Hello,

We run showrooms and reception halls, and want a reception and guide robot. It greets visitors, talks, shows menus on a touch screen and leads people round. It needs a friendly face but no arms. We will operate the robots and repair them ourselves, and need 150 a year at a middle price.

Its top should stand 1.3 to 1.6 m above the floor. It must turn on the spot within a 650 mm circle and weigh under 70 kg. The picture should measure at least 13 inches and lie wholly between 0.75 and 1.25 m. The head should turn 40° each way and nod 12° each way, with nowhere for a 12 mm finger to be pinched.

Floors are hard and dry, at 10 to 35 °C, with ramps up to 5°. It leads at 0.7 m/s. It must notice people, glass and stairs. When the stop button is pressed it must halt within 200 mm on the level, and it must hold on a ramp without power. Leaned over by 10°, it must not fall. One person must be able to wheel away a dead robot without tools.

A shift is 7 hours, mostly standing and talking, at an average draw of 55 W. Recharging may take 8 hours. Our docks touch two contacts 44 mm apart, 52 mm above the floor, and supply 3 A; their infrared beacon is at 162 mm. We also want to charge by plug.

Our technicians must reach battery, fuses and drive electronics with the head and screen in place.

The builder is a small maker of service machines. It can pay for hard tooling on only a few parts, none over 300 mm, and assembles with hand tools.

Regards,
Showroom operations

---

**What the floor and the visitors ask**

At 60 kg the robot weighs 589 N. A 5° ramp pulls with 589 × sin 5° = 51 N. Speeding up at 0.5 m/s² adds 30 N, and rolling resistance, taken as 2%, adds 12 N. On 140 mm wheels that is 93 × 0.07 / 2 = 3.3 N m each.

**1. Put the drive axle in the middle**

Two driven wheels stand at mid-length, with four castors at the corners. The skirt's corners then sweep a circle of about 545 mm. With the axle 120 mm nearer one end, the far corners would sweep about 745 mm, which misses the 650 limit. A two-wheeled balancer would turn as tightly, but falls when its power fails.

Hub motors rated at 4.5 N m cover the 3.3 N m without a gearbox. At 573°/s they give 0.7 m/s.

**2. Spring the driven wheels**

Six rigid wheels would leave the driven pair hanging at the foot of a ramp, where the floor drops about 7 mm below the castors' line. Each motor therefore sits on an aluminium swing arm with 8 mm of travel up and down.

- The spring gives 67 N at 163 mm from the pivot; the wheel is at 103 mm. With 38 N of arm and motor weight, the tyre carries 67 × 163/103 + 38 = 144 N.
- At full droop it still carries about 114 N. With rolling resistance, the ramp then asks for a friction coefficient of 63 / 228 = 0.28.
- The pivot is low, 54 mm above the floor. Rated thrust of 64 N changes the tyre's load by only 64 × 54/103 = 34 N, so the castors stay down at the 0.5 m/s² the drive uses.

**3. Keep the weight in the base**

The floor plate is 10 mm steel; both decks and both castor bridges are 6 mm. Turned posts and spacers stack them. A welded tube frame would be lighter, but it would raise the centre of mass and need machining after welding.

I estimate the centre of mass at 331 mm. With all castors trailing the wrong way, the support is 107 mm to one side, so the robot tips at atan(107/331) = 18°.

**4. Stop and hold without power**

Each motor has a spring-applied brake of 4 N m. Together they hold 8 / 0.07 = 114 N against the ramp's 51 N. From 0.7 m/s on the level they need 60 × 0.7² / (2 × 114) = 0.13 m, plus their reaction time.

A T-handle in the back frees both through cables, so a dead robot can be pushed. At rest the drive supply opens and the brakes hold, which also saves current.

**5. See glass and edges as well as people**

- A lidar looks through a 22 mm slot at about 228 mm height, over roughly 210°. A depth camera looks ahead below it.
- Both look through glass, so two sonars stand beside the camera.
- Front drop sensors look down at 45° and meet the floor about 250 mm ahead of the castors.
- The back has two sonars, two drop sensors and the beacon's receiver at 162 mm.
- The skirt is the last resort. It slides 3 mm each way along the direction of travel and closes a switch strip after about 2 mm. That suits a creep of 0.1 m/s, or 0.3 J, and no more.
- That slide doesn't feel a push from the side, and a corner could press on a foot as the robot turns. So a second pair of switch strips, 365 mm long, lies outside along the skirt's sides, 40 mm above the floor, and stops the turn. The controller turns on the spot at 20°/s at most, which moves a corner 273 mm out at 0.1 m/s. How hard it still presses has to be tested.

**6. Let a column carry the trunk, not its covers**

Two 20 × 40 mm slotted aluminium pillars stand 150 mm apart and carry three steel bulkheads. Load-bearing covers would save parts, but then no cover could come off alone.

The 15 inch monitor hangs on two sheet arms and leans back 14°. Its picture lies between 887 and 1,109 mm. The skirt leads its lower edge by 22 mm, so the screen doesn't strike a wall first.

**7. Turn the head round its own cables**

A servo on the pan axis would block the cables. I place it beside the axis and gear it 40:80 to a neck tube with a 20 mm bore. A ±45° swing then needs no slip ring.

- Pan: taking 1.7 kg at a 0.1 m radius, 60°/s within 0.1 s asks about 0.18 N m; 2 N m is available. The acetal pinion's teeth then see 50 / (10 × 1 × 0.39) = 13 MPa, and three times that at the 6 N m peak.
- Tilt: even with its weight a full 57 mm off the axis, the 0.9 kg head asks 0.5 N m of the servo's 1 N m.
- Bearings: with the castors splayed, the robot tips forwards at a pull of 589 × 0.189 / 1.337 = 83 N at head height. That puts 83 × 248/38 = 542 N on the upper pan bearing, rated at 2.9 kN.

Hard stops lie 5° beyond both working ranges. A sleeve fills the head's opening at every tilt, and the collar is hollowed to leave 14 mm even at the stops.

**8. Open the base from behind**

The base covers part 30 mm behind the axle, so both halves slide away under the trunk. Four screws free the upper back cover and expose fuses and boards. Six more free the lower one. After the clamp's two screws, the battery slides out over the skirt.

**9. Size the battery for the shift**

Lithium iron phosphate cells of 22.4 V and 18 Ah hold 403 Wh: 7.3 h at 55 W. At 3 A they refill in about 6 h. Motor and battery leads stay in the base. Most leads to the trunk and head climb between the pillars in clips, through edged windows.

**How it is made at 150 a year**

- Large covers: vacuum-formed ABS, mostly 3 mm thick. Tools are cheap, but shapes need draft and rounded edges, and holes are cut afterwards.
- Head shells and visor: injection moulded. They are under 300 mm, and the only parts worth hard tools.
- Fascias, collar, sleeve and most small trim: sintered nylon, where bosses and undercuts cost no tool.
- Plates, bulkheads and brackets: laser-cut sheet, bent and tapped where needed.
- Posts, spacers, pins and neck tube: turned. Swing arms, pivot blocks and yoke: sawn and milled. Gears: hobbed.
- Bought: motors with brakes, castors, servos, bearings, battery, computers, sensors, monitor and switches.

**How it goes together**

1. Bolt the wheel units to the floor plate, then fit castor bridges, posts and skirt.
2. Add the battery tray, lidar deck, upper deck with pillars, and boards.
3. Lower the waist and middle bulkheads on to their rest pins; fit tray, clip bars and screen arms.
4. Build the neck on the bench and bolt it on.
5. Fit front covers, screen, shoulders and collar.
6. Fit sleeve, yoke and bare head frame. Drive the tilt screws before the head shells hide them.
7. Close the trunk's back, slide in the battery and fit the base covers.

**Check against the brief**

- Height 1.3 to 1.6 m: met, 1,450 mm.
- Turning circle 650 mm: met, about 550 mm with the skirt pushed to its end.
- Mass under 70 kg: 60 kg as drawn; the larger battery and the wider stance add to it, so it has to be weighed.
- Screen: met, 15 inches, 887 to 1,109 mm.
- Head movement: met, ±45° and ±15°.
- 12 mm finger: 14 mm at the stops by design; to be tested on built heads.
- 0.7 m/s and 5° ramps: met while it drives on, with 3.3 of 4.5 N m used and 7 of 8 mm travel. If it turns back at a ramp's foot, the castors can splay and ask 189 × tan 5° / 2 = 8.3 mm. That is missed, so spring guides and caps must give the arms more travel.
- Stop within 200 mm on the level: 130 mm of braking, which leaves relays and brakes 70 mm, or 0.1 s, to act, if the tyres, which braking unloads to 228 N in all, grip with a coefficient of 114 / 228 = 0.5; to be tested. Down a 5° ramp the brakes alone need about 230 mm.
- Hold without power: met, 114 N against 51 N, with a grip of 51 / 198 = 0.26 at full droop.
- 10° lean: 18° by estimate; to be tested.
- Notice people, glass and stairs: to be tested.
- Wheel away without tools: provided for; the pull of about 70 N is to be tested.
- 7 h at 55 W: missed by estimate once the battery ages, and to be tested. With the screen at full brightness I estimate 54 W standing and 86 W driving. Driving a tenth of the time would take 57 W, which misses the draw. So the screen runs dimmed all shift, at 9 of its 12 W: 0.9 × 51 + 0.1 × 83 = 54.2 W. A new battery then lasts 403 / 54.2 = 7.4 h, but one that has lost more than 6% of its capacity falls short of 7 h. The battery must grow, but stay below the 24 Ah that 3 A refill in 8 h. The posts leave it only 4 mm more width, and skirt and lidar deck 6 mm more height on its way out, so its size and place have to be worked out with the wider stance; it costs weight.
- Recharge in 8 h: about 6 h with the robot switched off, and longer, but under 8 h, with the larger battery; to be tested.
- Dock: met, contacts 44 mm apart at 52 mm and receiver at 162 mm. A socket in the back takes the plug.
- Talking: microphones in the crown and speakers in the shoulders; to be tested.
- 10 to 35 °C: a fan in the back cools the trunk; to be tested.
- Service access: met, 12 screws to the battery.
- Assembly with hand tools: met only if the sheet-metal shop sets the clinch nuts, which need a press; the rest needs only hand tools.
- Middle price: not costed. Parts, tools and hours have to be added up for 150 a year, and you have to name your limit.

Weak spot to mend: a steady sideways pull of about 589 × 0.107 / 1.337 = 47 N at the head can tip it over. The castors must stand further out under a wider floor plate and skirt, as far as the 650 mm circle allows; the pull it then bears has to be tested, and doorways get tighter. The skirt goes on from below, past the castor bridges, so the base covers above it have to widen too, and their lights and brackets have to be placed anew.

Weak spot to settle with you: changing a hub motor is a workshop job under two decks. As you do your own repairs, I have to ask whether your workshop can take that on; if not, the upper deck must open over the shaft clamps, as the lidar deck does, and the pillars' angles there must move. The hub motors have no stated protection against water, so wet floors are out; yours are dry.

I haven't yet drawn the wider stance, the larger battery or the arms' longer travel into the model below. All three hold up its release.

design.py (build123d, millimetres) builds the pieces and their assembly, and ends with product, the parts list, where each made piece names the folder of its shop programs. Its other words: bodies: what moves as one, the first standing still; joins: how the copies of a body hold; joints: a tree, each at 0 in the pose drawn; stops: copies that meet at the end of a range; couples: gears, screws, belts and cables; rolls: how it runs on the floor; springs: their two ends; cables: drawn only; order: each copy with the way it comes from, and how far; show: about six seconds of the product at work; along: threaded on before the wire is fixed; bends: pressed aside as the other moves; yearly: how many are made in a year; spec: the ratings, loads, sizes and flows of such a product; drives: what moves each axis. Part 1 of 5:

FILE: design.py
"""Reception and guide robot: a sprung differential-drive base, a trunk with a touch screen, and a head that pans and tilts.

z is up, the robot looks toward -y and its left is +x. The pan axis stands over the middle of the drive axle.
"""

import functools
import math
from itertools import accumulate

from build123d import *


HEIGHT = 1450
CLEAR = {2.2: 2.5, 3: 3.4, 4: 4.5, 5: 5.5, 6: 6.6}  # clearance holes
PITCH = {3: 0.5, 4: 0.7, 5: 0.8, 6: 1}  # coarse threads
PILOT = {2.2: 1.8, 2.9: 2.3}  # holes for screws that cut their own thread
CLINCH = {3: 4.2, 4: 5.4}  # holes for self-clinching nuts
SIDES, SIDE_NAMES = (1, -1), ("left", "right")

# Covers
WALL = 3  # formed ABS covers, on average
FORM_SHEET = 4  # the upper base covers' sheet: their ledge lies on top of the tool, and hardly thins
THIN = 2  # bands, rings and trim
SKIN = 2.5  # moulded and sintered shells
GLUE, TRIM_GLUE = 0.1, 0.2  # bond lines: behind a cover, and under trim on its formed outside
FORM_R = 2  # least radius of a formed cover, on its hollow side
SEAM = 0.3  # play at a cover's edge

# Outer shapes, as rows of (height, half width, half depth, fullness): 2 is an ellipse, 5 a rounded square
SKIRT = ((10, 217, 231, 4.6), (60, 216, 230, 4.6), (100, 215, 229, 4.6), (106, 214, 228, 4.6), (111, 210.5, 224.5, 4.6), (120, 201, 215, 4.6))
BASE = ((80, 206, 220, 4.6), (170, 204, 218.5, 4.6), (240, 202, 217, 4.4), (287, 195, 210, 3.9), (330, 186, 196, 2.8), (360, 178, 181, 2.2), (381, 169, 169, 2), (420, 152, 152, 2))
TRUNK = (  # (height, half width, depth to the front, depth to the back, fullness)
    (380, 170, 170, 170, 2), (400, 161, 161, 161, 2), (425, 155, 154, 154, 2), (465, 152, 149, 149, 2.05), (525, 155, 147, 147, 2.1),
    (590, 161, 147, 147, 2.15), (670, 171, 149, 148, 2.2), (720, 180, 151, 149, 2.25), (780, 196, 154, 151, 2.3), (845, 208, 155, 153, 2.3),
    (905, 213, 154, 154, 2.35), (955, 214, 151, 155, 2.35), (1005, 211, 146, 155, 2.35), (1055, 203, 138, 153, 2.35), (1120, 187, 125, 149, 2.3),
    (1152, 172, 117, 145, 2.2), (1164, 162, 110, 143, 2.1), (1173, 152, 96, 141, 2.05), (1181, 142, 79, 138, 2), (1195, 120, 52, 132, 2),
    (1210, 97, 36, 124, 2), (1226, 72, 27, 113, 2))
FRONT = tuple((z, a, f, n) for z, a, f, b, n in TRUNK)
BACK = tuple((z, a, b, n) for z, a, f, b, n in TRUNK)

# Base covers
SKIRT_LOW, SKIRT_TOP = 30, 108  # the skirt is the bumper, and has 3 of play round the base cover
BUMPER_H, BUMPER_T, BUMPER_GAP = 14, 4.8, 1  # switch strips inside it, and their distance from the castor bridges
SIDE_STRIP_L, SIDE_STRIP_Z, SIDE_LEAD_ANGLE, SIDE_LEAD_HOLE = 360, 40, 27, 4  # switch strips outside along its sides; their leads come in at that angle about its middle, from the side
BASE_LOW, BASE_TOP = 98, 388  # behind skirt and waist ring
SLOT_LOW, SLOT_TOP = 217, 239  # the lidar's slot
SLOT_END = -75
LEDGE_X, LEDGE_R = 132, 156  # opening in the upper cover's top
KEEPER_X, KEEPER_L, KEEPER_SCREW, KEEPER_PLAY = (121, 146), 76, (126, 30), 0.4  # the ledges slide in under two keepers
KEEPER_SLOT = FORM_SHEET + 0.6  # for the full sheet with its paint
BASE_SEAM_Y = 30  # base covers and waist ring part here, so that they come off with the trunk in place
SEAM_SCREWS, SEAM_LEAN, SEAM_PLAY = 16, 2.6, 0.7  # pitch of the four screws on a seam bracket, its lean, its distance from the covers
CORNER_SCREW_ANGLE, CORNER_SCREW_Z = 39, 119  # the angle about the base's middle, from the side
FASCIA_W, FASCIA_LOW, FASCIA_TOP, FASCIA_R = 298, 122, 284, 32
LAP = 6  # a bonded flange behind a cover's edge
SHELF_Y = -196  # the fascia lines the slot this far in
PANE_W, PANE_H, PANE_Z, PANE_Y = 244, 30, 146, -203  # the recess of the depth camera
BEZEL_SIZE, BEZEL_H = (82, 20), 4  # its window, and the rim round this
FRONT_SONAR_X, FRONT_SONAR_Y = 100, -196.5  # two black sonars in that recess find glass, which lidar and camera look through
DROP_X, DROP_Z, DROP_EYE_D = 141, 199, 7  # the drop sensors look out through the fascia
DROP_PITCH, DROP_YAW, DROP_SETBACK = 45, 20, 12
REAR_PANEL_SIZE, REAR_PANEL_R, REAR_PANEL_Z, REAR_DROP, SONAR_X, REAR_SENSOR_Y = (280, 30), 8, 162, (120, 158), 60, 207  # sensors for backing into the dock
LIGHT_LOW, LIGHT_X, LIGHT_Y = 201, 163, -95  # corner lights: lower edge, inner end, rear end
LIGHT_BOARD_AT, LIGHT_BOARD_TURN = (175, -146), 68
RING_LOW, RING_TOP = 381, 399
CONTACT_X, CONTACT_Z, CONTACT_Y, CONTACT_D = 22, 52, 224, 18  # dock contacts

# Trunk covers
TRUNK_LOW = RING_TOP + 0.5
CHEST_TOP, BACK_TOP = 1200, 1193  # the back shell slides out under the collar
RAIL_W, RAIL_DEEP, TRUNK_RAIL, CHEST_RAIL = 28, 24, (401, 724), (746, 878)  # rails behind the side seams
NECK_NOTCH_Z, NECK_NOTCH_R = 1168, 200
LINE_Z, LINE_W = 722, 8  # the black joint between chest and lower trunk
TONGUE_Z, TONGUE_X, TONGUE_TIP_X, TONGUE_RADII = 655, 79, 70, (18, 24)
CENTRE_LINE_W = 11
FRONT_BAND, BACK_BAND = (638, 742), (704, 740)
GUIDE_W, GUIDE_TOP, GUIDE_BORDER = 148, 446, 9  # waist plate and its lit border
GUIDE_SLOT, GUIDE_WEB, GUIDE_WEB_X = 8, 5, 36  # slots in the panel behind that border, and the webs between and under them
WAIST_BOARD_Y, WAIST_BOARD_Z, WAIST_BOSS_HOLE, BOARD_BOSS_HOLE = -123, 424, 10, 6.5
RECESS_W, RECESS_Y, RECESS_LOW = 86, -102, 1098  # floor of the recess under the collar
RECESS_PAD_W, RECESS_PAD_Z, RECESS_PAD_H = 40, (1112, 1130), 2  # a raised flat on that floor
CHEST_WINDOW_W, CHEST_WINDOW_Z = 208, (908, 1070)  # behind the screen
SHOULDER_X, SHOULDER_Z, SHOULDER_LEAN = 196, 1008, 6.8  # the plane of the shoulder covers
SHOULDER_SIZE, SHOULDER_RIM, SHOULDER_RISE = (124, 69), 6, 12  # half length and half width
STRIP_X, STRIP_W = (124, 150), 10  # trim on top of the shoulders
PAD_R = 7  # floor of a screw's dimple

# Where the trunk covers are screwed to the frame: (x each side, y of the frame's tab, z)
WAIST_FRONT, WAIST_BACK = (52, -130, 418), (30, 138, 432)
BAND_FIX, PANEL_FIX, BACK_LOW_FIX, BACK_TOP_FIX = (30, -136, 690), (35, 134, 680), (65, 134, 765), (65, 131, 1095)
CHEST_LOW_FIX, CHEST_TOP_FIX = (66, -140, 886), (30, RECESS_Y + WALL, 1106)
STOP_PAD, FAN_PAD, SERVICE_PAD = (1070, 144, 26), (930, 146, 46), (570, 138, 44)  # flats in the back: (z, y, radius)
VENT_W, VENT_PITCH, VENT_LENGTHS = 5, 9, (34, 48, 54, 48, 34)
SWITCH_X, SOCKET_X, RELEASE_Z = 19, -19, 600  # main switch, charging socket and the handle that frees the brakes

# Screen: a 15 inch 4:3 touch monitor
SCREEN_AT, SCREEN_LEAN = (0, -174, 998), 14  # the bumper leads its lower edge by 22, and sweeps wider than its corners
GLASS_W, GLASS_H, GLASS_T = 347, 272, 3
LIT_W, LIT_H = 304, 228
MONITOR_W, MONITOR_H, MONITOR_T = 326, 252, 18  # the thickness with the glass
VESA = 100  # VESA MIS-D, four M4
HOUSING_SCREWS = [(sx * 145, sy * 105) for sx in SIDES for sy in SIDES]
HUMP_W, HUMP_H, HUMP_DEEP = 186, 128, 58  # inside its mouth

# Collar and neck
COLLAR_AT, COLLAR_LEAN = (0, 5, 1192), 13
COLLAR_LOW, COLLAR_KNEE, COLLAR_HEM = 1163, 5, 30  # its lowest point; where its cone and its foot end, below its middle
COLLAR_FOOT_R, COLLAR_TOP_R, COLLAR_H, WELL_R = 121, 100, 33, 87
COLLAR_NOSE = 0.5  # radius of its foot's edge on the shoulders
DISH_Z, DISH_R = 1352, 165  # a sphere hollows its rim: the working head stays 25 clear of it at the back and 17 at the sides, and 14 at the stops
WELL_FLOOR = 1196
WELL_POSTS = [(sx * 50, sy * 42) for sx in SIDES for sy in SIDES]
LENS_D, LENS_Z = 13, 1182
CAMERA_Y, CAMERA_HOLES = -89, 24
SLEEVE_D, SLEEVE_LOW, SLEEVE_TOP = 100, 1188, 1258
GUARD_PLAY, GUARD_LOW, GUARD_TONGUE = 1.5, 1234, (46, 1290)  # the sleeve fills the head's opening at every tilt; half width and top of its tongue at the back
TONGUE_LAND_R = 63  # about the tilt axis: the tongue's sides end in a land

# Head: a body of revolution about the ears' axis
HEAD_HALF_W, HEAD_R, HEAD_FULL = 129, 113, 2.4
HEAD_AT = (0, -20, HEIGHT - HEAD_R)
VISOR_HALF, VISOR_Z, VISOR_FULL = (107, 69), -6, 2.5
CROWN_HALF, CROWN_SLIT = (52, 37), (44, 2.5)
NECK_HALF_W, NECK_FRONT, NECK_BACK = 55, (52, 2), (84, 2.8)  # the opening for the neck: (reach, fullness) of each half
GATE_X, GATE_RELIEF = NECK_HALF_W + 4, (8, 0.8)  # each shell is gated on its seam beside the neck, and a notch in the other one takes the stub
GATE_FLAT = 0.4  # on the visor's lower edge, so that the stub stays clear of the rebate
EAR_R, EAR_X, EAR_CAP_R, EAR_CAP_X = 45, 132, 39, 139
FACE_Y = -54  # front of the face plate, from the head's middle
FACE_BOSSES = [(sx * 70, sz * 73) for sx in SIDES for sz in SIDES]
REAR_FIX = (63, 80)  # the rear shell's screws: x each side, y of the cheeks' tabs
MIC_Z, MIC_HOLES, MIC_PITCH = 100, 36, (52, 30)
MIC_DUCT, MIC_PORT, MIC_ROOM = 8, 3, (5.2, 1.5)  # a duct from each sound hole stands on the board round its microphone, and keeps the servo's noise out

PLATE, HEAVY_SHEET, SHEET, LIGHT_SHEET = 6, 4, 3, 2  # steel for decks, frame and brackets; sheet is bent to an inner radius of one thickness

# Chassis
FLOOR_SIZE, FLOOR_R, FLOOR_LOW, FLOOR_TOP = (404, 432), 8, 32, 42
WHEEL_NOTCHES = ((142, 144), (119, 88))  # (x, length): for the wheel and for its brake
CASTOR_X, CASTOR_Y, CASTOR_OPENING = 130, 166, 102
BRIDGE_INNER, BRIDGE_STEP = (72, 110), (84, 126)  # corners of its inner edge
BRIDGE_NOTCH_W, BRIDGE_NOTCH_Y = 12, 204  # a notch for each dock contact's lead
POST_X, POST_Y, POST_D = 66, (120, 176), 20
SPACER_D = 16
DECK_SIZE, DECK_R, UPPER_DECK_END = (360, 380), 110, 146  # leads rise behind the decks, where the back covers lay them open
DECK_WINDOWS = [((96, 76), (112, -10)), ((96, 76), (-112, -10)), ((100, 46), (0, -25))]  # (size, middle) in the lidar deck
LIDAR_DECK, UPPER_DECK = 196, 249  # their top faces
FRONT_WAY, SIDE_WAY, CABLE_WAY_D, ACCESS_D = (108, -94), (130, 55), 35, 10  # for cables, with grommets; for a screwdriver
BOWDEN_WAY = (140, -36)  # in the upper deck, for the brakes' release cables
BAFFLE_Y, BAFFLE_W, BAFFLE_X = -70, 392, 120
CORNER_FOOT, CORNER_HOLES = 35, (19, 29)
SEAM_BRACKET_W, SEAM_FOOT, SEAM_FOOT_HOLE = 32, 37, 30
SKIRT_BLOCK_W, SKIRT_BLOCK_Y, SKIRT_SCREW, SKIRT_FLANGE = 80, 196, (28, 187), 6
SLIDER_TRAVEL, SLIDER_PLAY, SHOULDER_SCREW_D = 3, 0.3, 5  # the skirt slides that far each way on four shoulder screws; a strip closes after 2, and its rubber pushes the skirt back
SLIDER_SPARE = 1.5  # the sliders' slots run on that far, as the formed skirt's length varies
INSERT_HOLE, INSERT_L = 5, 6  # M4 heat-set inserts

# Drive wheels and suspension
WHEEL_D, WHEEL_W, WHEEL_X, HUB_D = 140, 48, 170, 104  # 5.5 inch hub motor
SHAFT_D, SHAFT_FLATS = 15, 12
BRAKE_D, BRAKE_L = 76, 24
BRAKE_X = WHEEL_X - (WHEEL_W + BRAKE_L) / 2
LEVER_R, LEVER_T, LEVER_BORE, LEVER_REST, LEVER_SWING = 58, 3, 40, -5, 20  # its hand release: a lever that turns on ball ramps, and lifts the armature; degrees from level
CABLE_STOP_Z, CABLE_STOP_T = 34, 6  # the stop of the release cable's sleeve, above the axle
AXLE_Z = WHEEL_D / 2
ARM_X, ARM_W, ARM_H, ARM_BAR = 105, 32, 22, 32
ARM_TOP = AXLE_Z + SHAFT_FLATS / 2 - 0.5  # below the shaft's upper flat, so that the clamp plate bears on the shaft
PIVOT_Y, PIVOT_Z, PIVOT_D = -103, 54, 10
ARM_NOSE, ARM_LOBE, ARM_STEP, ARM_END, TAIL_H = 11, 13, 22, 76, 10
BUSH_D, BUSH_L, BUSH_FLANGE = 12, 12, 18
CLAMP_SIZE, CLAMP_T, CLAMP_HOLES = (ARM_W, 44), 10, (20, 28)
BLOCK_W, BLOCK_Y, BLOCK_H, BLOCK_WEB, BLOCK_GAP = 56, (-19, 30), 24, 6, ARM_W + 2.2  # y from the pivot
BLOCK_HOLES = [(sx * 22.5, y) for sx in SIDES for y in (12, 24)]
SPRING_Y, SPRING_D, SPRING_WIRE, SPRING_COILS, SPRING_FITTED, SPRING_FREE = 60, 24, 2, 10, 50, 94
GUIDE_D, GUIDE_L, GUIDE_FOOT_D, GUIDE_FOOT_H, ARM_EYE = 12, 47, 22, 10, 17  # the wheel drops 8 and rises 8; the foot or crest of a 5 degree ramp asks 7
CAP_D, CAP_FLANGE_D, CAP_BOLT_Z = 19, 28, 102

# Castors: 50 x 20 rubber wheel under a 60 x 60 plate
CASTOR_D, CASTOR_W, CASTOR_H, CASTOR_TRAIL, CASTOR_PLATE, CASTOR_HOLES = 50, 20, 70, 23, 60, 48
BRIDGE_TOP = CASTOR_H + PLATE

# Battery, sensors and computers
BATTERY_SIZE, BATTERY_Y, BATTERY_PAD = (108, 290, 76), 15, (36, 14, 3)  # it lies between the posts, and slides out at the back
BATTERY_CLAMP_W, BATTERY_LIP, BATTERY_SCREW, TRAY_L = 40, 20, (10, 157), 330  # the screws from its middle
LIDAR_Y, LIDAR_D, LIDAR_H, LIDAR_BASE_H, LIDAR_HOLES = -148, 70, 41, 22, 40
DEPTH_CAMERA_SIZE, DEPTH_CAMERA_Y, DEPTH_CAMERA_HOLES = (90, 25, 25), -174, 45
DROP_SIZE, DROP_HOLES, DROP_LIFT = (24, 11), 18, 2  # it lifts that far out of its seat, and slides out downward
SENSOR_SOCKET = (8, 4.5, 3)
SENSOR_SIZE, SONAR_D, RECEIVER_D = (30, 18), 16, 12  # boards with the collar camera's two holes
DRIVER_SIZE, DRIVER_Y, DRIVER_HOLES = (97, 126, 31), 84, (70, 138)  # it slides out at the back
NAVIGATOR_SIZE, NAVIGATOR_Y, NAVIGATOR_HOLES = (110, 110, 42), -108, (80, 124)
INTERFACE_SIZE, INTERFACE_Z, INTERFACE_HOLES = (120, 100, 28), 560, (100, 112)
SPEAKER_W, SPEAKER_HOLES, SPEAKER_SEAT = 66, 53, -3.5
GASKET_BORE, GASKET_D, GASKET_T, FOAM_LEFT = 57, 65, 3, 0.7  # the speaker's foam ring; foam is squeezed to that share of its thickness
FAN_W, FAN_T, FAN_HOLES = 60, 15, 50
STOP_HOLE = SWITCH_HOLE = 22.3  # the 22 mm panel hole of IEC 60947-5-1
SOCKET_HOLE = RELEASE_HOLE = 16.2  # GX16, and the brake release's M16 barrel
EYES_SIZE, EYES_Z, EYES_HOLES = (165, 100, 6), -4, (60, 70)  # a 7 inch display

# Boards, with the places of their plugs
BOARD_T, BOARD_CORNER, BOARD_HOLE, STANDOFF_L, BOARD_MARGIN = 1.6, 2, 3.2, 15, 5
POWER_SIZE, POWER_MID, POWER_AT, POWER_PROPS = (190, 100), (-25, 0), (80, 92), [(-5, 45), (-30, -45)]  # the props stand under the plugs at mid-span
CONTROL_SIZE, CONTROL_MID, CONTROL_AT = (100, 100), (0, 15), (-98, 77)
LIGHT_L, LIGHT_W, LIGHT_HOLES = 60, 12, 53
WAIST_LIGHT_W, WAIST_LIGHT_Y, WAIST_LIGHT_NOTCH = 150, (-21, 23), (24, 5)  # lower and upper edge, from its screws; width and top of the notches round the bulkhead's tabs
LED_GAP = 1.5  # from that board to the light guide's ribs
POWER_PLUGS = {"battery": (52, 30), "switch": (6, 30), "drive": (-108, 24), "dock": (61, 2), "charger": (61, -20), "stop": (-62, 2), "navigator": (-14, -42), "interface": (4, -42),
               "controller": (-62, -23.25), "signals": (-75, -25), "release": (-70, -7), "left brake": (-78, -13), "right brake": (-91, -14)}
SWITCH_PEG_D, SWITCH_PEGS = 3, (3, 6.17)  # the two pegs of the switch's Mega-Fit header, from its place
CONTROL_PLUGS = {"power": (43, -9.25), "computer": (29, -25), "pan": (13, -29), "tilt": (0, -29), "waist light": (-13, -29), "left light": (-24, -29), "right light": (-35, -29),
                 "left drop": (-44, -8), "right drop": (-44, 8), "fan": (26, 29), "driver": (-22, 29), "battery": (-22, 38), "signals": (43, 43),
                 "left front sonar": (-44, 26), "right front sonar": (-44, 42), "right rear drop": (-32, 58), "right sonar": (-16, 58), "receiver": (0, 58), "left sonar": (16, 58), "left rear drop": (32, 58),
                 "front bumper": (-24, -13.5), "rear bumper": (-13, -13.5)}

# Column
PILLAR_X, PILLAR_W, PILLAR_L, SLOT_PITCH = 75, 20, 40, 20  # 20 x 40 profile with slot 5
PILLAR_SLOT, PILLAR_LIP, PILLAR_SLOT_DEEP, PILLAR_CORE, PILLAR_TAP = 5.2, 1.8, 6.3, 4.2, 14
PILLAR_SIDE = PILLAR_X + PILLAR_W / 2
ANGLE_LEG, ANGLE_HOLE = 35, 23
WAIST_TOP, MIDDLE_TOP, NECK_PLATE_TOP = BASE_TOP - WALL, 724, 1125  # top faces of the three bulkheads
TAB_W, MIDDLE_REACH = 20, 160
BOARD_TRAY_SIZE, BOARD_TRAY_PITCH = (176, 180), 150
WINDOW_SIZE, WINDOW_R, CAMERA_WAY, CAMERA_WAY_D = (112, 190), 20, (0, -60), 20  # for cables and air in both bulkheads; for the camera's lead in the neck plate
CLIP_BAR_Z, CLIP_BAR_W, CLIP_HOLES = (440, 800, 1010), 20, (-42, -14, 14, 42)
CLIP_W, CLIP_T, CLIP_REACH = 10, 1.2, 8  # nylon P-clips; their screw stands that far beside the bundle
SCREEN_ARM_Z, SCREEN_ARM_SCREWS = (876, 1033), (900, 1010)
REST_PIN_D, REST_PIN_L, REST_PIN_OUT = 4, 30, 9  # spring pins across the pillars set the heights of both bulkheads and of the screen arms
REST_PIN_Z = (*[top - HEAVY_SHEET - REST_PIN_D / 2 for top in (WAIST_TOP, MIDDLE_TOP)], sum(SCREEN_ARM_SCREWS) / 2)

# Drop-in slot nuts
SLOT_NUT_THREAD = 5  # thread diameter
SLOT_NUT_L = 11.5  # length along the groove
SLOT_NUT_W = 8  # width under the lips
SLOT_NUT_B = 3.7  # thickness under the lips
SLOT_NUT_EDGE = 2.4  # height of the upright sides, above the bevels
SLOT_NUT_NECK = 4.8  # width of the rib that stands in the opening
SLOT_NUT_RIB = 0.8  # height of that rib
SLOT_NUT_END = 4  # from the thread's axis to the near end
SLOT_NUT_BALL = 2  # diameter of the sprung ball
SLOT_NUT_OUT = 0.8  # the ball stands out, pressed in by the groove's floor

# The handle that frees both brakes without power: pulled out with about 70 N, and turned to lock
RELEASE_THREAD, RELEASE_THREAD_L, RELEASE_DEPTH, RELEASE_FLANGE = 16, 15, 40, (20, 3)
RELEASE_ROD, RELEASE_PULL, RELEASE_GRIP, RELEASE_GRIP_Z = 6, 20, (50, 12), 26  # length and diameter of the grip, and its height over the panel
RELEASE_END, RELEASE_FOOT, RELEASE_WIRE = 4, (11, 3), (3, -2)  # the barrel's end wall, the rod's foot, and where each wire is nipped in it
BOWDEN_D, BOWDEN_WIRE, BOWDEN_BEND = 5, 1.5, 6  # the cables' sleeves and wires, and their least radius in diameters

# Neck
PAN_RANGE, TILT_RANGE, OVERRUN = 45, 15, 5
PAN_BORE, PAN_OD, PAN_B = 30, 42, 7  # 6806 bearings
HOUSING_D, HOUSING_DEEP, HOUSING_FLANGE_D, HOUSING_FLANGE_T, HOUSING_SCREW_R = 52, 40, 76, 5, 32
TUBE_TOP, TUBE_D, TUBE_BORE, TUBE_FLANGE_D, TUBE_FLANGE_T, TUBE_PILOT_D = 1243, 36, 20, 62, 6, 26
CIRCLIP_GROOVE_D, CIRCLIP_GROOVE_W = 28.6, 1.6  # DIN 471, 30 x 1.5
MODULE, GEAR_TEETH, PINION_TEETH, BACKLASH, GEAR_T = 1, 80, 40, 0.13, 10
GEAR_BORE, GEAR_HUB_D, GEAR_HUB_H = 32, 44, 12
MESH_PLAY = 0.2  # added to the gears' centres: servo and housing sit in clearance holes, and the acetal grows when warm
PINION_Y = MODULE * (GEAR_TEETH + PINION_TEETH) / 2 + MESH_PLAY
SERVO_SIZE, SERVO_EARS, SERVO_HOLES = (40.4, 20), (54.5, 2.5), (49.5, 10)  # a standard servo
SERVO_UP, SERVO_DOWN, SERVO_MID, HORN_TOP, HORN_PCD = 10, 26.7, -10.1, 18, 14
SERVO_WINDOW = (42, 22)
GEAR_Z = NECK_PLATE_TOP + HORN_TOP
WELL_POST_L = 60
YOKE_X, YOKE_Y, YOKE_H, YOKE_T = (-44, 30), (-38, 18), 80, 6  # its outer faces: the bearing's leg stands close to its cheek
YOKE_W, YOKE_L, YOKE_MID = YOKE_X[1] - YOKE_X[0], YOKE_Y[1] - YOKE_Y[0], (sum(YOKE_X) / 2, sum(YOKE_Y) / 2)
YOKE_SCREWS, SLEEVE_SCREWS = [(sx * 19, sy * 11) for sx in SIDES for sy in SIDES], [(sx * 12, 24) for sx in SIDES]
TILT_Y, TILT_Z = HEAD_AT[1], 1280  # under the head's middle, so that the level head nearly balances
TILT_STOP_R, TILT_STOP_SLOT = 28, 10.6  # the slot runs on the head of an M6 cap screw
STOP_PIN_D, STOP_PIN_L, PAN_STOP_TURN = 5, 20, 61  # the pan's pin meets screw heads that stand so far to each side
TILT_BORE, TILT_OD, TILT_B, TILT_SEAT = 8, 16, 5, 4  # a 688 bearing, and the depth of its seat
CHEEK_X = YOKE_X[1] + HORN_TOP
TILT_PIN_D, TILT_PIN_FLANGE_D, TILT_PIN_HOLES = 12, 30, 22
CHEEK_SCREWS = [(60, -38), (60, 16)]  # x each side and z, from the head's middle; a driver passes above and below the cheeks' rear tabs


# ---------------------------------------------------------------- shapes that several pieces share

UP, DOWN = (Align.CENTER, Align.CENTER, Align.MIN), (Align.CENTER, Align.CENTER, Align.MAX)
FAR = 300  # longer than any cover is deep


def facing(point, way, x=None):
    """A place whose z axis points that way."""
    return Location(Plane(point, x_dir=x, z_dir=way))


def both(fix):
    """The left and the right point of a fixing (x, y, z)."""
    return [(side * fix[0], *fix[1:]) for side in SIDES]


def grid(pitch, at=(0, 0)):
    """Four points about a middle."""
    return [(at[0] + sx * pitch[0] / 2, at[1] + sy * pitch[1] / 2) for sx in SIDES for sy in SIDES]


def corners(x, y):
    return grid((2 * x, 2 * y))


def pierce(*holes):
    """Cuts round holes in the open sketch, given as (diameter, points)."""
    for diameter, points in holes:
        with Locations(*points):
            Circle(diameter / 2, mode=Mode.SUBTRACT)


def block(x, y, z):
    """A box between two values on each axis."""
    (x0, x1), (y0, y1), (z0, z1) = sorted(x), sorted(y), sorted(z)
    return Solid.make_box(x1 - x0, y1 - y0, z1 - z0, Plane((x0, y0, z0)))


@functools.cache
def row_at(rows, z):
    """Half width, half depth and fullness at a height, on curves through the rows that never overshoot them."""
    k = min(max(sum(row[0] <= z for row in rows) - 1, 0), len(rows) - 2)
    rates = [[(v - u) / (b[0] - a[0]) for u, v in zip(a, b)] for a, b in zip(rows, rows[1:])]
    slopes = [[2 * p * q / (p + q) if p * q > 0 else 0 for p, q in zip(rates[max(i - 1, 0)], rates[min(i, len(rates) - 1)])] for i in (k, k + 1)]
    h = rows[k + 1][0] - rows[k][0]
    t = (z - rows[k][0]) / h
    return [(1 + 2 * t) * (1 - t) ** 2 * a + t * (1 - t) ** 2 * h * p + t * t * (3 - 2 * t) * b + t * t * (t - 1) * h * q for a, b, p, q in zip(rows[k], rows[k + 1], *slopes)][1:]


def on_skin(rows, z, angle, inset=0):
    """The point at height z and at an angle round the section, inset below the skin, and the outward normal there."""

    def point(height, turn):
        a, b, n = row_at(rows, height)
        c, s = math.cos(math.radians(turn)), math.sin(math.radians(turn))
        reach = (abs(c) ** n + abs(s) ** n) ** (-1 / n)
        return Vector(a * c * reach, b * s * reach, height)

    level = z
    for _ in range(4):
        normal = (point(level, angle + 0.1) - point(level, angle - 0.1)).cross(point(level + 1, angle) - point(level - 1, angle)).normalized()
        level = z + inset * normal.Z
    return point(level, angle) - normal * inset, normal


@functools.cache
def skin(rows, low, high, inset=0, step=16):
    """The solid within a cover's skin from low to high, lofted through even sections; with inset, what lies that far below the skin."""
    heights = [low + (high - low) * k / 200 for k in range(201)]
    outline = [(z, *row_at(rows, z)[:2]) for z in heights]
    run = [0, *accumulate(math.dist(a, b) for a, b in zip(outline, outline[1:]))]
    count, sections = max(math.ceil(run[-1] / step), 4), []
    for i in range(count + 1):
        z = min(zip(run, heights), key=lambda pair: abs(pair[0] - run[-1] * i / count))[1]
        quarter = [on_skin(rows, z, 90 - 9 * k, inset)[0] for k in range(11)]
        half = quarter + [Vector(p.X, -p.Y, z) for p in quarter[-2::-1]]
        ring = half + [Vector(-p.X, p.Y, z) for p in half[-2:0:-1]]
        start = 20 if rows is BACK else 0  # the section closes on the half that is cut away
        sections.append(Wire([Edge.make_spline(ring[start:] + ring[:start], periodic=True, parameters=list(range(41)))]))
    return Solid.make_loft(sections)


def layer(rows, low, high, outer, inner, step=16):
    """What lies between two depths below a skin."""
    return skin(rows, low, high, outer, step) - skin(rows, low - 1, high + 1, inner, step)


def dimple(x, y, z, radius, inset=0):
    """A flat sunk into a cover to the depth y, with sides at 45 degrees; with inset, the same as the cover's inside has it."""
    way, floor = math.copysign(1, y), radius + inset * math.tan(math.radians(22.5))
    cone = Solid.make_cone(floor, floor + 30, 30, Plane((x, y - way * inset, z), z_dir=(0, way, 0)))
    return cone.fillet(FORM_R + inset, cone.edges().filter_by(GeomType.CIRCLE).sort_by(SortBy.RADIUS)[:1])


def sunk(body, dimples, radius):
    """A cover's body with its dimples, their rims rounded."""
    body -= dimples
    *others, outside = body.faces().sort_by(SortBy.AREA)
    sides = [edge for face in others if abs(face.normal_at().Z) < 0.99 for edge in face.edges()]
    return body.fillet(radius, [edge for edge in outside.edges() if edge in sides])


def screw_dimples(fix, wall, inset):
    """The two dimples whose floors lie on the frame's tabs at a fixing."""
    return [dimple(x, y + math.copysign(wall, y), z, PAD_R, inset) for x, y, z in both(fix)]


def holes_along_y(points, diameter):
    """Drilled holes through a trunk cover at points (x, y, z)."""
    return [Solid.make_cylinder(diameter / 2, 80, Plane((x, y - 40, z), z_dir=(0, 1, 0))) for x, y, z in points]


def on_oval(half_w, half_h, full, angle):
    """A point of a curve between an ellipse (full 2) and a rectangle."""
    c, s = math.cos(math.radians(angle)), math.sin(math.radians(angle))
    return Vector(half_w * c, half_h * s) * (abs(c) ** full + abs(s) ** full) ** (-1 / full)


def oval(half_w, half_h, full, lower=None):
    """That curve's face; lower: height and fullness of its lower half, if they differ."""
    points = [on_oval(half_w, *(lower if lower and 180 < angle < 360 else (half_h, full)), angle) for angle in range(90, 450, 10)]
    return Face(Wire([Edge.make_spline(points, periodic=True)]))


def turned(profile):
    """A round piece from its half section: corners (radius, z), or (radius, z, chamfer)."""
    with BuildPart() as piece:
        with BuildSketch(Plane.XZ) as section:
            with BuildLine():
                Polyline(*[corner[:2] for corner in profile], close=True)
            make_face()
            for r, z, *broken in profile:
                if broken:
                    chamfer(section.vertices().sort_by_distance((r, z, 0))[0], broken[0])
        revolve(axis=Axis.Z)
    return piece.part


# ---------------------------------------------------------------- base covers

CORNER_FIXINGS = [on_skin(BASE, CORNER_SCREW_Z, turn) for turn in (CORNER_SCREW_ANGLE, -CORNER_SCREW_ANGLE, 180 + CORNER_SCREW_ANGLE, 180 - CORNER_SCREW_ANGLE)]
CORNER_SCREWS = [facing(point, (normal.X, normal.Y, 0)) for point, normal in CORNER_FIXINGS]
CORNER_BOARD = Location((*LIGHT_BOARD_AT, LIGHT_LOW + 6.5), (0, 0, LIGHT_BOARD_TURN)) * Rotation(90, 0, 0)


def to_skin(place):
    """A place moved along its z axis on to the base's skin."""
    for _ in range(3):
        x, y, z = place.position
        a, b, n = row_at(BASE, z)
        place = place * Pos(0, 0, math.hypot(x, y) * ((abs(x / a) ** n + abs(y / b) ** n) ** (-1 / n) - 1))
    return place


SEAM_X, SEAM_BACK = (size - WALL - SEAM_PLAY for size in row_at(BASE, SLOT_TOP)[:2])
SEAM_BRACKETS = [facing((x, y, LIDAR_DECK), (0, 0, 1), way) for x, y, way in ((SEAM_X, BASE_SEAM_Y, (1, 0, 0)), (-SEAM_X, BASE_SEAM_Y, (-1, 0, 0)), (0, SEAM_BACK, (0, 1, 0)))]
SEAM_LEG = Pos(0, 0, SLOT_TOP - LIDAR_DECK) * Rotation(0, 90 - SEAM_LEAN, 0)  # a bracket's face, where upper and lower covers meet
SEAM_FIXINGS = [to_skin(bracket * SEAM_LEG * Pos(*at)) for bracket in SEAM_BRACKETS for at in grid((SEAM_SCREWS, SEAM_SCREWS))]


def base_screws(side, upper):
    """The screws through the wall of a front (-1) or back (1) base cover."""
    return [place for place in CORNER_SCREWS + SEAM_FIXINGS if (place.position.Y - BASE_SEAM_Y) * side > 0 and (place.position.Z > SLOT_TOP) == upper]


def base_half(side):
    """The room of the base's front (-1) or back (1) covers."""
    return block((-FAR, FAR), (BASE_SEAM_Y + side * SEAM, side * FAR), (0, HEIGHT))


def skirt_body(inset):
    return skin(SKIRT, SKIRT_LOW - 2 * inset, SKIRT_TOP + inset, inset, 4)


def make_skirt():
    with BuildPart() as skirt:
        add(skirt_body(0))
        add(skirt_body(WALL), mode=Mode.SUBTRACT)
        add(holes_along_y(both((CONTACT_X, CONTACT_Y, CONTACT_Z)), CONTACT_D + 1), mode=Mode.SUBTRACT)
        add([Solid.make_cylinder(SIDE_LEAD_HOLE / 2, 10, Plane(end * SIDE_LEAD).offset(-1)) for end in ENDS], mode=Mode.SUBTRACT)
    return skirt.part


BUMPER_Z = CASTOR_H + PLATE / 2
SIDE_POINT, SIDE_NORMAL = on_skin(SKIRT, SIDE_STRIP_Z, 180 - SIDE_LEAD_ANGLE, -GLUE)
SIDE_LEAD = facing(SIDE_POINT, SIDE_NORMAL * -1)  # where the right side strip's lead leaves its back; the left one is the same turned round


def make_bumper_strip():
    """The rear one, as it lies in the skirt; the bridge's edge closes it when the skirt is pushed."""
    low, high = BUMPER_Z - BUMPER_H / 2, BUMPER_Z + BUMPER_H / 2
    with BuildPart() as strip:
        add(layer(SKIRT, low - 4, high + 4, WALL + GLUE, WALL + GLUE + BUMPER_T))
        add(block((-FAR, FAR), (BRIDGE_STEP[1], FAR), (low, high)), mode=Mode.INTERSECT)
    return strip.part


def make_side_strip():
    """The left one, outside on the skirt; it stops the turn when a corner meets a foot."""
    low, high = SIDE_STRIP_Z - BUMPER_H / 2, SIDE_STRIP_Z + BUMPER_H / 2
    with BuildPart() as strip:
        add(layer(SKIRT, low - 4, high + 4, -GLUE - BUMPER_T, -GLUE))
        add(block((0, FAR), (-SIDE_STRIP_L / 2, SIDE_STRIP_L / 2), (low, high)), mode=Mode.INTERSECT)
    return strip.part


def drop_eye(x, z, side):
    """Where a drop sensor looks out of the base's front (-1) or back (1), and its line of sight."""
    a, b, n = row_at(BASE, z)
    pitch, yaw = math.radians(DROP_PITCH), math.copysign(math.radians(DROP_YAW), x)
    level = Vector(math.sin(yaw), side * math.cos(yaw))
    return facing((x, side * b * (1 - abs(x / a) ** n) ** (1 / n), z), level * math.cos(pitch) + Vector(0, 0, -math.sin(pitch)), level.rotate(Axis.Z, 90))


DROP_SENSORS = [drop_eye(way * x, z, side) * Pos(0, 0, -DROP_SETBACK) for side, (x, z) in ((-1, (DROP_X, DROP_Z)), (1, REAR_DROP)) for way in SIDES]
REAR_SENSORS = [facing((x, REAR_SENSOR_Y, REAR_PANEL_Z), (0, 1, 0), (-1, 0, 0)) for x in (SONAR_X, -SONAR_X, 0)]  # two sonars and the dock receiver
FRONT_SONARS = [facing(point, (0, -1, 0), (1, 0, 0)) for point in both((FRONT_SONAR_X, FRONT_SONAR_Y, PANE_Z))]


def sensor_seats(places, heads, reach):
    """Adds two bosses for each sensor's board to the open panel, with their pilot holes and the hole for its head."""
    feet = [Plane(place * Pos(*at)) for place in places for at in both((CAMERA_HOLES / 2, 0))]
    add([Solid.make_cylinder(2.75, reach, foot) for foot in feet])
    add([Solid.make_cylinder(PILOT[2.2] / 2, 7, foot) for foot in feet], mode=Mode.SUBTRACT)
    add([Solid.make_cylinder(d / 2 + SEAM, reach + 11, Plane(place)) for place, d in zip(places, heads)], mode=Mode.SUBTRACT)


def drop_pods(seats):
    """Adds the seats of two drop sensors to the open panel, with their eyes, pilot holes and room for board and screwdriver."""
    for seat in seats:
        pod = lambda grow, z: seat * block(*[(-side / 2 - grow, side / 2 + grow) for side in DROP_SIZE], z)
        add(pod(0, (-1, 2 * DROP_SETBACK)) & skin(BASE, FASCIA_LOW, SLOT_LOW, WALL + 2 * GLUE))
        add([pod(SEAM, (-DROP_LIFT - BOARD_T, 0)), Solid.make_cylinder(DROP_EYE_D / 2, 2 * DROP_SETBACK, Plane(seat).offset(-1))], mode=Mode.SUBTRACT)
        for foot in (Plane(seat * Pos(*at)) for at in both((DROP_HOLES / 2, 0))):
            add([Solid.make_cylinder(PILOT[2.2] / 2, 7, foot), Solid.make_cylinder(2.75, 20, foot.offset(-21))], mode=Mode.SUBTRACT)


def rear_panel_prism(grow):
    with BuildPart() as prism:
        with BuildSketch(Plane.XZ.offset(-150)):
            with Locations((0, REAR_PANEL_Z)):
                RectangleRounded(*[side + 2 * grow for side in REAR_PANEL_SIZE], REAR_PANEL_R + grow)
        extrude(amount=-100)
    return prism.part


def make_rear_sensor_panel():
    low, high = REAR_PANEL_Z - REAR_PANEL_SIZE[1], REAR_PANEL_Z + REAR_PANEL_SIZE[1]
    about = Rotation(0, 0, 180)  # the skin is alike at both ends, and has no seam in front
    with BuildPart() as panel:
        add(about * layer(BASE, low, high, 0, WALL + GLUE + THIN))
        add(rear_panel_prism(LAP), mode=Mode.INTERSECT)
        add(rear_panel_prism(2 * LAP) - rear_panel_prism(-SEAM) - about * skin(BASE, low, high, WALL + GLUE), mode=Mode.SUBTRACT)  # this leaves a flange, which is bonded behind the cover
        sensor_seats(REAR_SENSORS, (SONAR_D, SONAR_D, RECEIVER_D), 9)
        drop_pods(DROP_SENSORS[2:])
    return panel.part


def fascia_prism(grow):
    """The fascia's outline, carried back into the base."""
    with BuildPart() as prism:
        with BuildSketch(Plane.XZ.offset(150)):
            with Locations((0, (FASCIA_LOW + FASCIA_TOP) / 2)):
                RectangleRounded(FASCIA_W + 2 * grow, FASCIA_TOP - FASCIA_LOW + 2 * grow, FASCIA_R + grow)
        extrude(amount=100)
    return prism.part


def lower_cover_body(inset):
    return skin(BASE, BASE_LOW - 2 * inset, SLOT_TOP - SEAM + 2 * inset, inset)


def lower_cover(side):
    """Front (-1) and back (1) cover are the two ends of one formed shell."""
    with BuildPart() as cover:
        add(lower_cover_body(0))
        add(lower_cover_body(WALL), mode=Mode.SUBTRACT)
        add(base_half(side), mode=Mode.INTERSECT)
        with Locations(*base_screws(side, upper=False)):
            Cylinder(CLEAR[4] / 2, 4 * WALL, mode=Mode.SUBTRACT)
    return cover.part


def make_lower_base_cover():
    with BuildPart() as cover:
        add(lower_cover(-1))
        add(block((-FAR, FAR), (-FAR, SLOT_END), (SLOT_LOW, FAR)), mode=Mode.SUBTRACT)
        add([block((side * LIGHT_X, side * FAR), (-FAR, LIGHT_Y), (LIGHT_LOW, FAR)) for side in SIDES], mode=Mode.SUBTRACT)
        add(fascia_prism(0), mode=Mode.SUBTRACT)
    return cover.part


def make_lower_back_cover():  # with the upper one, the hatch for the battery and the motor driver
    with BuildPart() as cover:
        add(lower_cover(1))
        add(rear_panel_prism(0), mode=Mode.SUBTRACT)
    return cover.part


def ledge_opening(low, high):
    """The opening in the upper cover's top, which leaves a ledge at each side."""
    with BuildPart() as opening:
        with BuildSketch(Plane.XY.offset(low)) as plan:
            Circle(LEDGE_R)
            Rectangle(2 * LEDGE_X, 2 * FAR, mode=Mode.INTERSECT)
            fillet(plan.vertices(), 20)
        extrude(amount=high - low)
    return opening.part


def upper_cover_body(inset):
    """Its top edge, which the waist ring hides, is rounded."""
    lean, top, reach = math.radians(35), BASE_TOP - inset, 10
    corner = row_at(BASE, BASE_TOP)[0] - 1 - inset * math.tan(math.pi / 4 - lean / 2)
    with BuildPart() as body:
        with Locations((0, 0, top)):
            Cone(corner + reach * math.tan(lean), corner, reach, align=DOWN)
        fillet(body.faces().sort_by(Axis.Z)[-1].edges(), 2 * FORM_R + WALL - inset)
        with Locations((0, 0, top - reach)):
            Cylinder(FAR, FAR, align=DOWN)
        add(skin(BASE, SLOT_TOP - 2 * inset, BASE_TOP + 2, inset, 12), mode=Mode.INTERSECT)
    return body.part


def upper_cover(side):
    with BuildPart() as cover:
        add(upper_cover_body(0))
        add(upper_cover_body(WALL), mode=Mode.SUBTRACT)
        add(ledge_opening(BASE_TOP - 10, BASE_TOP + 10), mode=Mode.SUBTRACT)
        add(base_half(side), mode=Mode.INTERSECT)
        with Locations(*base_screws(side, upper=True)):
            Cylinder(CLEAR[4] / 2, 4 * WALL, mode=Mode.SUBTRACT)
    return cover.part


def make_upper_base_cover():
    with BuildPart() as cover:
        add(upper_cover(-1))
        add(fascia_prism(0), mode=Mode.SUBTRACT)
    return cover.part


def make_upper_back_cover():  # the hatch for fuses, boards and plugs
    return upper_cover(1)


KEEPER_H, KEEPER_POST = 8, (16, 27)


def make_ledge_keeper():
    """The left one; z = 0 on the waist bulkhead. Its lip keeps the upper covers' ledge down, and its post backs the seam rail."""
    with BuildPart() as keeper:
        add(block(KEEPER_X, (-KEEPER_L / 2, KEEPER_L / 2), (0, KEEPER_H)))
        add(block((LEDGE_X - KEEPER_PLAY, FAR), (-FAR, FAR), (0, KEEPER_SLOT)), mode=Mode.SUBTRACT)
        chamfer(keeper.edges().filter_by(Axis.X).filter_by_position(Axis.Z, KEEPER_SLOT - 0.5, KEEPER_SLOT + 0.5), 1)  # lead-in
        add(block((KEEPER_X[0], LEDGE_X - KEEPER_PLAY), (-KEEPER_POST[0] / 2, KEEPER_POST[0] / 2), (0, KEEPER_POST[1])))
        with Locations(*[(KEEPER_SCREW[0], way * KEEPER_SCREW[1], KEEPER_H) for way in SIDES]):
            Hole(CLEAR[4] / 2)
    return keeper.part


def fascia(low, high, shelf):
    """The black fascia between two heights: a flush panel, a flange that is bonded behind the cover, and a shelf that lines the slot."""
    with BuildPart() as panel:
        add(layer(BASE, low, high, WALL + GLUE, WALL + GLUE + THIN))
        add(fascia_prism(LAP), mode=Mode.INTERSECT)
        add(fascia_prism(-LAP), mode=Mode.SUBTRACT)
        add(layer(BASE, low, high, 0, WALL + 0.5) & fascia_prism(-SEAM))
        add(skin(BASE, low - 2, high + 2, THIN) & block((1 - FASCIA_W / 2, FASCIA_W / 2 - 1), (-FAR, SHELF_Y), shelf))
    return panel.part


def make_upper_fascia():
    return fascia(SLOT_TOP, FASCIA_TOP + 2 * LAP, (SLOT_TOP, SLOT_TOP + SKIN))


def make_lower_fascia():
    with BuildPart() as panel:
        with BuildSketch(Plane.XZ.offset(-PANE_Y)):  # walls of the window's recess
            with Locations((0, PANE_Z)):
                RectangleRounded(PANE_W + 2 * WALL, PANE_H + 2 * WALL, 8 + WALL)
        extrude(amount=30)
        add(skin(BASE, FASCIA_LOW, SLOT_LOW, THIN), mode=Mode.INTERSECT)
        add(fascia(FASCIA_LOW - 2 * LAP, SLOT_LOW, (SLOT_LOW - SKIN, SLOT_LOW)))
        with BuildSketch(Plane.XZ.offset(-PANE_Y)):
            with Locations((0, PANE_Z)):
                RectangleRounded(PANE_W, PANE_H, 8)
        extrude(amount=30, mode=Mode.SUBTRACT)
        with BuildSketch(Plane.XZ.offset(-PANE_Y)):  # its floor
            with Locations((0, PANE_Z)):
                RectangleRounded(PANE_W + 2, PANE_H + 2, 8)
        extrude(amount=SKIN)
        for grow, mode in ((2 * THIN, Mode.ADD), (0, Mode.SUBTRACT)):  # the camera's bezel
            with BuildSketch(Plane.XZ.offset(-PANE_Y)):
                with Locations((0, PANE_Z)):
                    SlotOverall(*[side + grow for side in BEZEL_SIZE])
            extrude(amount=BEZEL_H, mode=mode)
        sensor_seats(FRONT_SONARS, (SONAR_D, SONAR_D), FRONT_SONAR_Y - PANE_Y + 1)
        drop_pods(DROP_SENSORS[:2])
    return panel.part


def make_camera_window():
    with BuildPart() as pane:
        with BuildSketch():
            RectangleRounded(*[side + 2 * LAP for side in BEZEL_SIZE], 8)
        extrude(amount=THIN)
    return pane.part


def light_board_bosses(place, reach):
    """Two bosses that stand on a light board's lit side, and their pilot holes."""
    feet = [Plane(place * Pos(side * LIGHT_HOLES / 2, 0, BOARD_T)) for side in SIDES]
    return [Solid.make_cylinder(2.75, reach, foot) for foot in feet], [Solid.make_cylinder(PILOT[2.2] / 2, 7, foot) for foot in feet]


@functools.cache
def make_left_corner_light():
    bosses, pilots = light_board_bosses(CORNER_BOARD, 40)
    corner = lambda grow, low: block((LIGHT_X - grow, FAR), (-FAR, LIGHT_Y + grow), (low, SLOT_LOW))
    with BuildPart() as light:
        with Locations(CORNER_BOARD * Pos(0, SLOT_LOW - LIGHT_LOW - 6.5 - THIN / 2, -THIN)):  # a roof over the board
            Box(LIGHT_L + 14, THIN, 50, align=UP)
        add(bosses)
        add(skin(BASE, LIGHT_LOW - 2, SLOT_LOW + 2, THIN) & corner(-1, LIGHT_LOW + 1), mode=Mode.INTERSECT)
        add(layer(BASE, LIGHT_LOW - 8, SLOT_LOW + 4, 0, WALL + 0.5) & corner(-SEAM, LIGHT_LOW + SEAM))
        add((layer(BASE, LIGHT_LOW - 8, SLOT_LOW + 4, WALL + GLUE, WALL + GLUE + THIN) & corner(-0.6, LIGHT_LOW - LAP)) - corner(1, LIGHT_LOW + 3))  # the flange
        add(pilots, mode=Mode.SUBTRACT)
    return light.part


def make_right_corner_light():
    with BuildPart() as light:
        add(make_left_corner_light())
        mirror(about=Plane.YZ, mode=Mode.REPLACE)
    return light.part


def ring_section(z, inset):
    return on_skin(BASE, z, 0, inset)[0].X, z


def waist_ring_body(inset):
    (low_r, low), (top_r, top) = ring_section(RING_LOW, inset - TRIM_GLUE - THIN), ring_section(RING_TOP, inset - TRIM_GLUE - THIN)
    beyond = 2 * inset * (low_r - top_r) / (top - low)
    return turned([(0, low - 2 * inset), (low_r + beyond, low - 2 * inset), (top_r - beyond, top + 2 * inset), (0, top + 2 * inset)])


def waist_ring(side):
    with BuildPart() as band:
        add(waist_ring_body(0))
        add(waist_ring_body(THIN), mode=Mode.SUBTRACT)
        add(base_half(side), mode=Mode.INTERSECT)
    return band.part


def make_waist_ring():
    return waist_ring(-1)


def make_back_waist_ring():
    return waist_ring(1)


# ---------------------------------------------------------------- trunk covers

SHOULDERS = [facing((side * SHOULDER_X, 0, SHOULDER_Z), (side * math.cos(math.radians(SHOULDER_LEAN)), 0, math.sin(math.radians(SHOULDER_LEAN))), (0, side, 0)) for side in SIDES]
WAIST_BOARD = facing((0, WAIST_BOARD_Y, WAIST_BOARD_Z), (0, -1, 0), (1, 0, 0))
WAIST_BOARD_FIX = (LIGHT_HOLES / 2, WAIST_FRONT[1], WAIST_BOARD_Z)
BORDER_X, BORDER_Z = (edge - GUIDE_BORDER + GUIDE_SLOT / 2 for edge in (GUIDE_W / 2, GUIDE_TOP))
BORDER_LOW, BORDER_BREAK = TRUNK_LOW + GUIDE_WEB + GUIDE_SLOT / 2, (GUIDE_SLOT + GUIDE_WEB) / 2
BORDER_LINES = [both((GUIDE_WEB_X - BORDER_BREAK, BORDER_Z))] + [  # the middle lines of the three slots, as (x, z)
    [(side * (GUIDE_WEB_X + BORDER_BREAK), BORDER_Z), (side * BORDER_X, BORDER_Z), (side * BORDER_X, BORDER_LOW)] for side in SIDES]


def half(side, low, high):
    """The room of the front (-1) or the back (1) covers between two heights."""
    return block((-FAR, FAR), (side * SEAM, side * FAR), (low, high))

def joint_edge(side):
    """The edge of the chest (1) or of the lower trunk (-1) along the black joint, seen from the front."""
    with BuildLine() as line:
        corners = [(-FAR, LINE_Z), (-TONGUE_X, LINE_Z), (-TONGUE_TIP_X, TONGUE_Z), (TONGUE_TIP_X, TONGUE_Z), (TONGUE_X, LINE_Z), (FAR, LINE_Z)]
        lean = math.tan(math.atan2(LINE_Z - TONGUE_Z, TONGUE_X - TONGUE_TIP_X) / 2)
        Polyline(*[(x - math.copysign(lean, x) * side * LINE_W / 2, z + side * LINE_W / 2) for x, z in corners])
        fillet([v for v in line.vertices() if TONGUE_TIP_X < abs(v.X) < 100 and v.Y > TONGUE_Z + LINE_W], TONGUE_RADII[0] + side * LINE_W / 2)
        fillet([v for v in line.vertices() if v.Y < TONGUE_Z + LINE_W], TONGUE_RADII[1] - side * LINE_W / 2)
    return line.wire()


def front_trim(side, far):
    """The room of the chest (1) or of the lower front panel (-1), from the joint to the height far."""
    edge = joint_edge(side)
    with BuildPart() as room:
        with BuildSketch(Plane.XZ.offset(SEAM)):
            with BuildLine():
                add(edge)
                Polyline(edge @ 0, ((edge @ 0).X, far), ((edge @ 1).X, far), edge @ 1)
            make_face()
        extrude(amount=FAR, dir=(0, -1, 0))
    return room.part


def shoulder_cuts():
    return [Solid.make_box(2 * FAR, 2 * FAR, 50, Plane(place * Pos(-FAR, -FAR, 0))) for place in SHOULDERS]


def front_panel_body(inset):
    return skin(FRONT, TRUNK_LOW - 4 - inset, LINE_Z + 4 + inset, inset)


def centre_slot():
    """The upright black line, seen from the front."""
    low, high = BORDER_Z - GUIDE_SLOT / 2 + 1, TONGUE_Z + 15
    with BuildSketch() as slot:
        with Locations((0, (low + high) / 2)):
            SlotOverall(high - low, CENTRE_LINE_W, 90)
    return slot.sketch


def border_bars(width):
    """Bars along the waist light's border, from its board forward."""
    with BuildPart() as bars:
        with BuildSketch(Plane.XZ.offset(BOARD_T + LED_GAP - WAIST_BOARD_Y)):
            for line in BORDER_LINES:
                for start, end in zip(line, line[1:]):
                    SlotCenterPoint((Vector(start) + Vector(end)) / 2, end, width)
        extrude(amount=50)
    return bars.part


def make_front_trunk_panel():
    with BuildPart() as panel:
        add(front_panel_body(0))
        add(front_panel_body(WALL), mode=Mode.SUBTRACT)
        add(front_trim(-1, TRUNK_LOW), mode=Mode.INTERSECT)
        extrude(Plane.XZ * centre_slot(), FAR, dir=(0, -1, 0), mode=Mode.SUBTRACT)
        add(border_bars(GUIDE_SLOT), mode=Mode.SUBTRACT)
        add(holes_along_y(both(WAIST_FRONT), WAIST_BOSS_HOLE) + holes_along_y(both(WAIST_BOARD_FIX), BOARD_BOSS_HOLE), mode=Mode.SUBTRACT)
    return panel.part


def back_panel_body(inset):
    z, y, radius = SERVICE_PAD
    flats = [*screw_dimples(WAIST_BACK, WALL, inset), *screw_dimples(PANEL_FIX, WALL, inset), dimple(0, y, z, radius, inset)]
    return sunk(skin(BACK, TRUNK_LOW - 4 - inset, LINE_Z + 4 + inset, inset), flats, FORM_R + WALL - inset)


def make_back_trunk_panel():
    z, y, _ = SERVICE_PAD
    with BuildPart() as panel:
        add(back_panel_body(0))
        add(back_panel_body(WALL), mode=Mode.SUBTRACT)
        add(half(1, TRUNK_LOW, LINE_Z - LINE_W / 2), mode=Mode.INTERSECT)
        add(holes_along_y(both(WAIST_BACK) + both(PANEL_FIX), CLEAR[4]), mode=Mode.SUBTRACT)
        add(holes_along_y([(SWITCH_X, y, z)], SWITCH_HOLE) + holes_along_y([(SOCKET_X, y, z)], SOCKET_HOLE), mode=Mode.SUBTRACT)
        add(holes_along_y([(0, y, RELEASE_Z)], RELEASE_HOLE), mode=Mode.SUBTRACT)
    return panel.part


def front_band_body(inset):
    return sunk(skin(FRONT, FRONT_BAND[0] - 4 - inset, FRONT_BAND[1] + 4 + inset, WALL + GLUE + inset), screw_dimples(BAND_FIX, THIN, inset), FORM_R + THIN - inset)


def make_front_joint_band():
    with BuildPart() as band:
        add(front_band_body(0))
        add(front_band_body(THIN), mode=Mode.SUBTRACT)
        add(half(-1, *FRONT_BAND), mode=Mode.INTERSECT)
        add(holes_along_y(both(BAND_FIX), CLEAR[4]), mode=Mode.SUBTRACT)
    return band.part


def back_band_body(inset):
    return skin(BACK, BACK_BAND[0] - 4 - inset, BACK_BAND[1] + 4 + inset, WALL + GLUE + inset)


def make_back_joint_band():
    with BuildPart() as band:
        add(back_band_body(0))
        add(back_band_body(THIN), mode=Mode.SUBTRACT)
        add(half(1, *BACK_BAND), mode=Mode.INTERSECT)
    return band.part


def make_centre_strip():
    low, high, rib = BORDER_Z + GUIDE_SLOT / 2 + SEAM, FRONT_BAND[0] - SEAM, CENTRE_LINE_W / 2 - SEAM
    with BuildPart() as strip:
        add(layer(FRONT, low - 4, high + 4, WALL + GLUE, WALL + GLUE + THIN) & block((-rib - 8, rib + 8), (-FAR, 0), (low, high)))
        add(layer(FRONT, low - 4, high + 4, 1, WALL + 1) & block((-rib, rib), (-FAR, 0), (low, high)))
    return strip.part


def seam_rail(heights, insets):
    """A T behind the left side seam, bonded to the front cover; the back cover slides over its flange. insets: how far below the skin it lies between the heights."""
    within = lambda inset: skin(FRONT, heights[0] - 4, heights[-1] + 4, inset)
    with BuildPart() as rail:
        for low, high, inset in zip(heights, heights[1:], insets):
            add(within(inset) & block((0, FAR), (-RAIL_W / 2, RAIL_W / 2), (low, high)))
        add(within(insets[-1] + THIN) - block((0, FAR), (-WALL / 2, WALL / 2), (0, HEIGHT)), mode=Mode.SUBTRACT)
        add(within(WALL + RAIL_DEEP), mode=Mode.SUBTRACT)
    return rail.part


def make_trunk_seam_rail():
    """It steps in behind the joint bands; its ends bear on the ledge keeper's post and on the middle bulkhead."""
    with BuildPart() as rail:
        add(seam_rail((TRUNK_RAIL[0], FRONT_BAND[0] - 2, TRUNK_RAIL[1]), (WALL + TRIM_GLUE, WALL + GLUE + THIN + TRIM_GLUE)))
        add(block((0, LEDGE_X), (-FAR, FAR), (0, WAIST_TOP + KEEPER_POST[1] + 1)), mode=Mode.SUBTRACT)
        add(block((0, MIDDLE_REACH + KEEPER_PLAY), (-FAR, FAR), (MIDDLE_TOP - HEAVY_SHEET - 1, HEIGHT)), mode=Mode.SUBTRACT)
    return rail.part


def make_chest_seam_rail():
    return seam_rail(CHEST_RAIL, [WALL + TRIM_GLUE])


def chest_recess(inset):
    """The recess between collar and screen, with sides at 45 degrees."""
    grow = inset * math.tan(math.radians(22.5))
    with BuildPart() as recess:
        with BuildSketch(Plane.XZ.offset(-RECESS_Y - inset)):
            with Locations((0, RECESS_LOW - grow)):
                RectangleRounded(RECESS_W + 2 * grow, FAR, 6 + grow, align=(Align.CENTER, Align.MIN))
        extrude(amount=45, taper=-45)
        with BuildSketch(Plane.XZ.offset(-RECESS_Y - inset)):  # the raised flat
            with Locations((0, sum(RECESS_PAD_Z) / 2)):
                RectangleRounded(RECESS_PAD_W + 2 * (RECESS_PAD_H - grow), RECESS_PAD_Z[1] - RECESS_PAD_Z[0] + 2 * (RECESS_PAD_H - grow), 7 - grow)
        extrude(amount=RECESS_PAD_H, taper=45, mode=Mode.SUBTRACT)
    return recess.part


def chest_body(inset):
    return sunk(skin(FRONT, TONGUE_Z - 4 - inset, CHEST_TOP + 4 + inset, inset, 11), [chest_recess(inset), *screw_dimples(CHEST_LOW_FIX, WALL, inset)], FORM_R + WALL - inset)
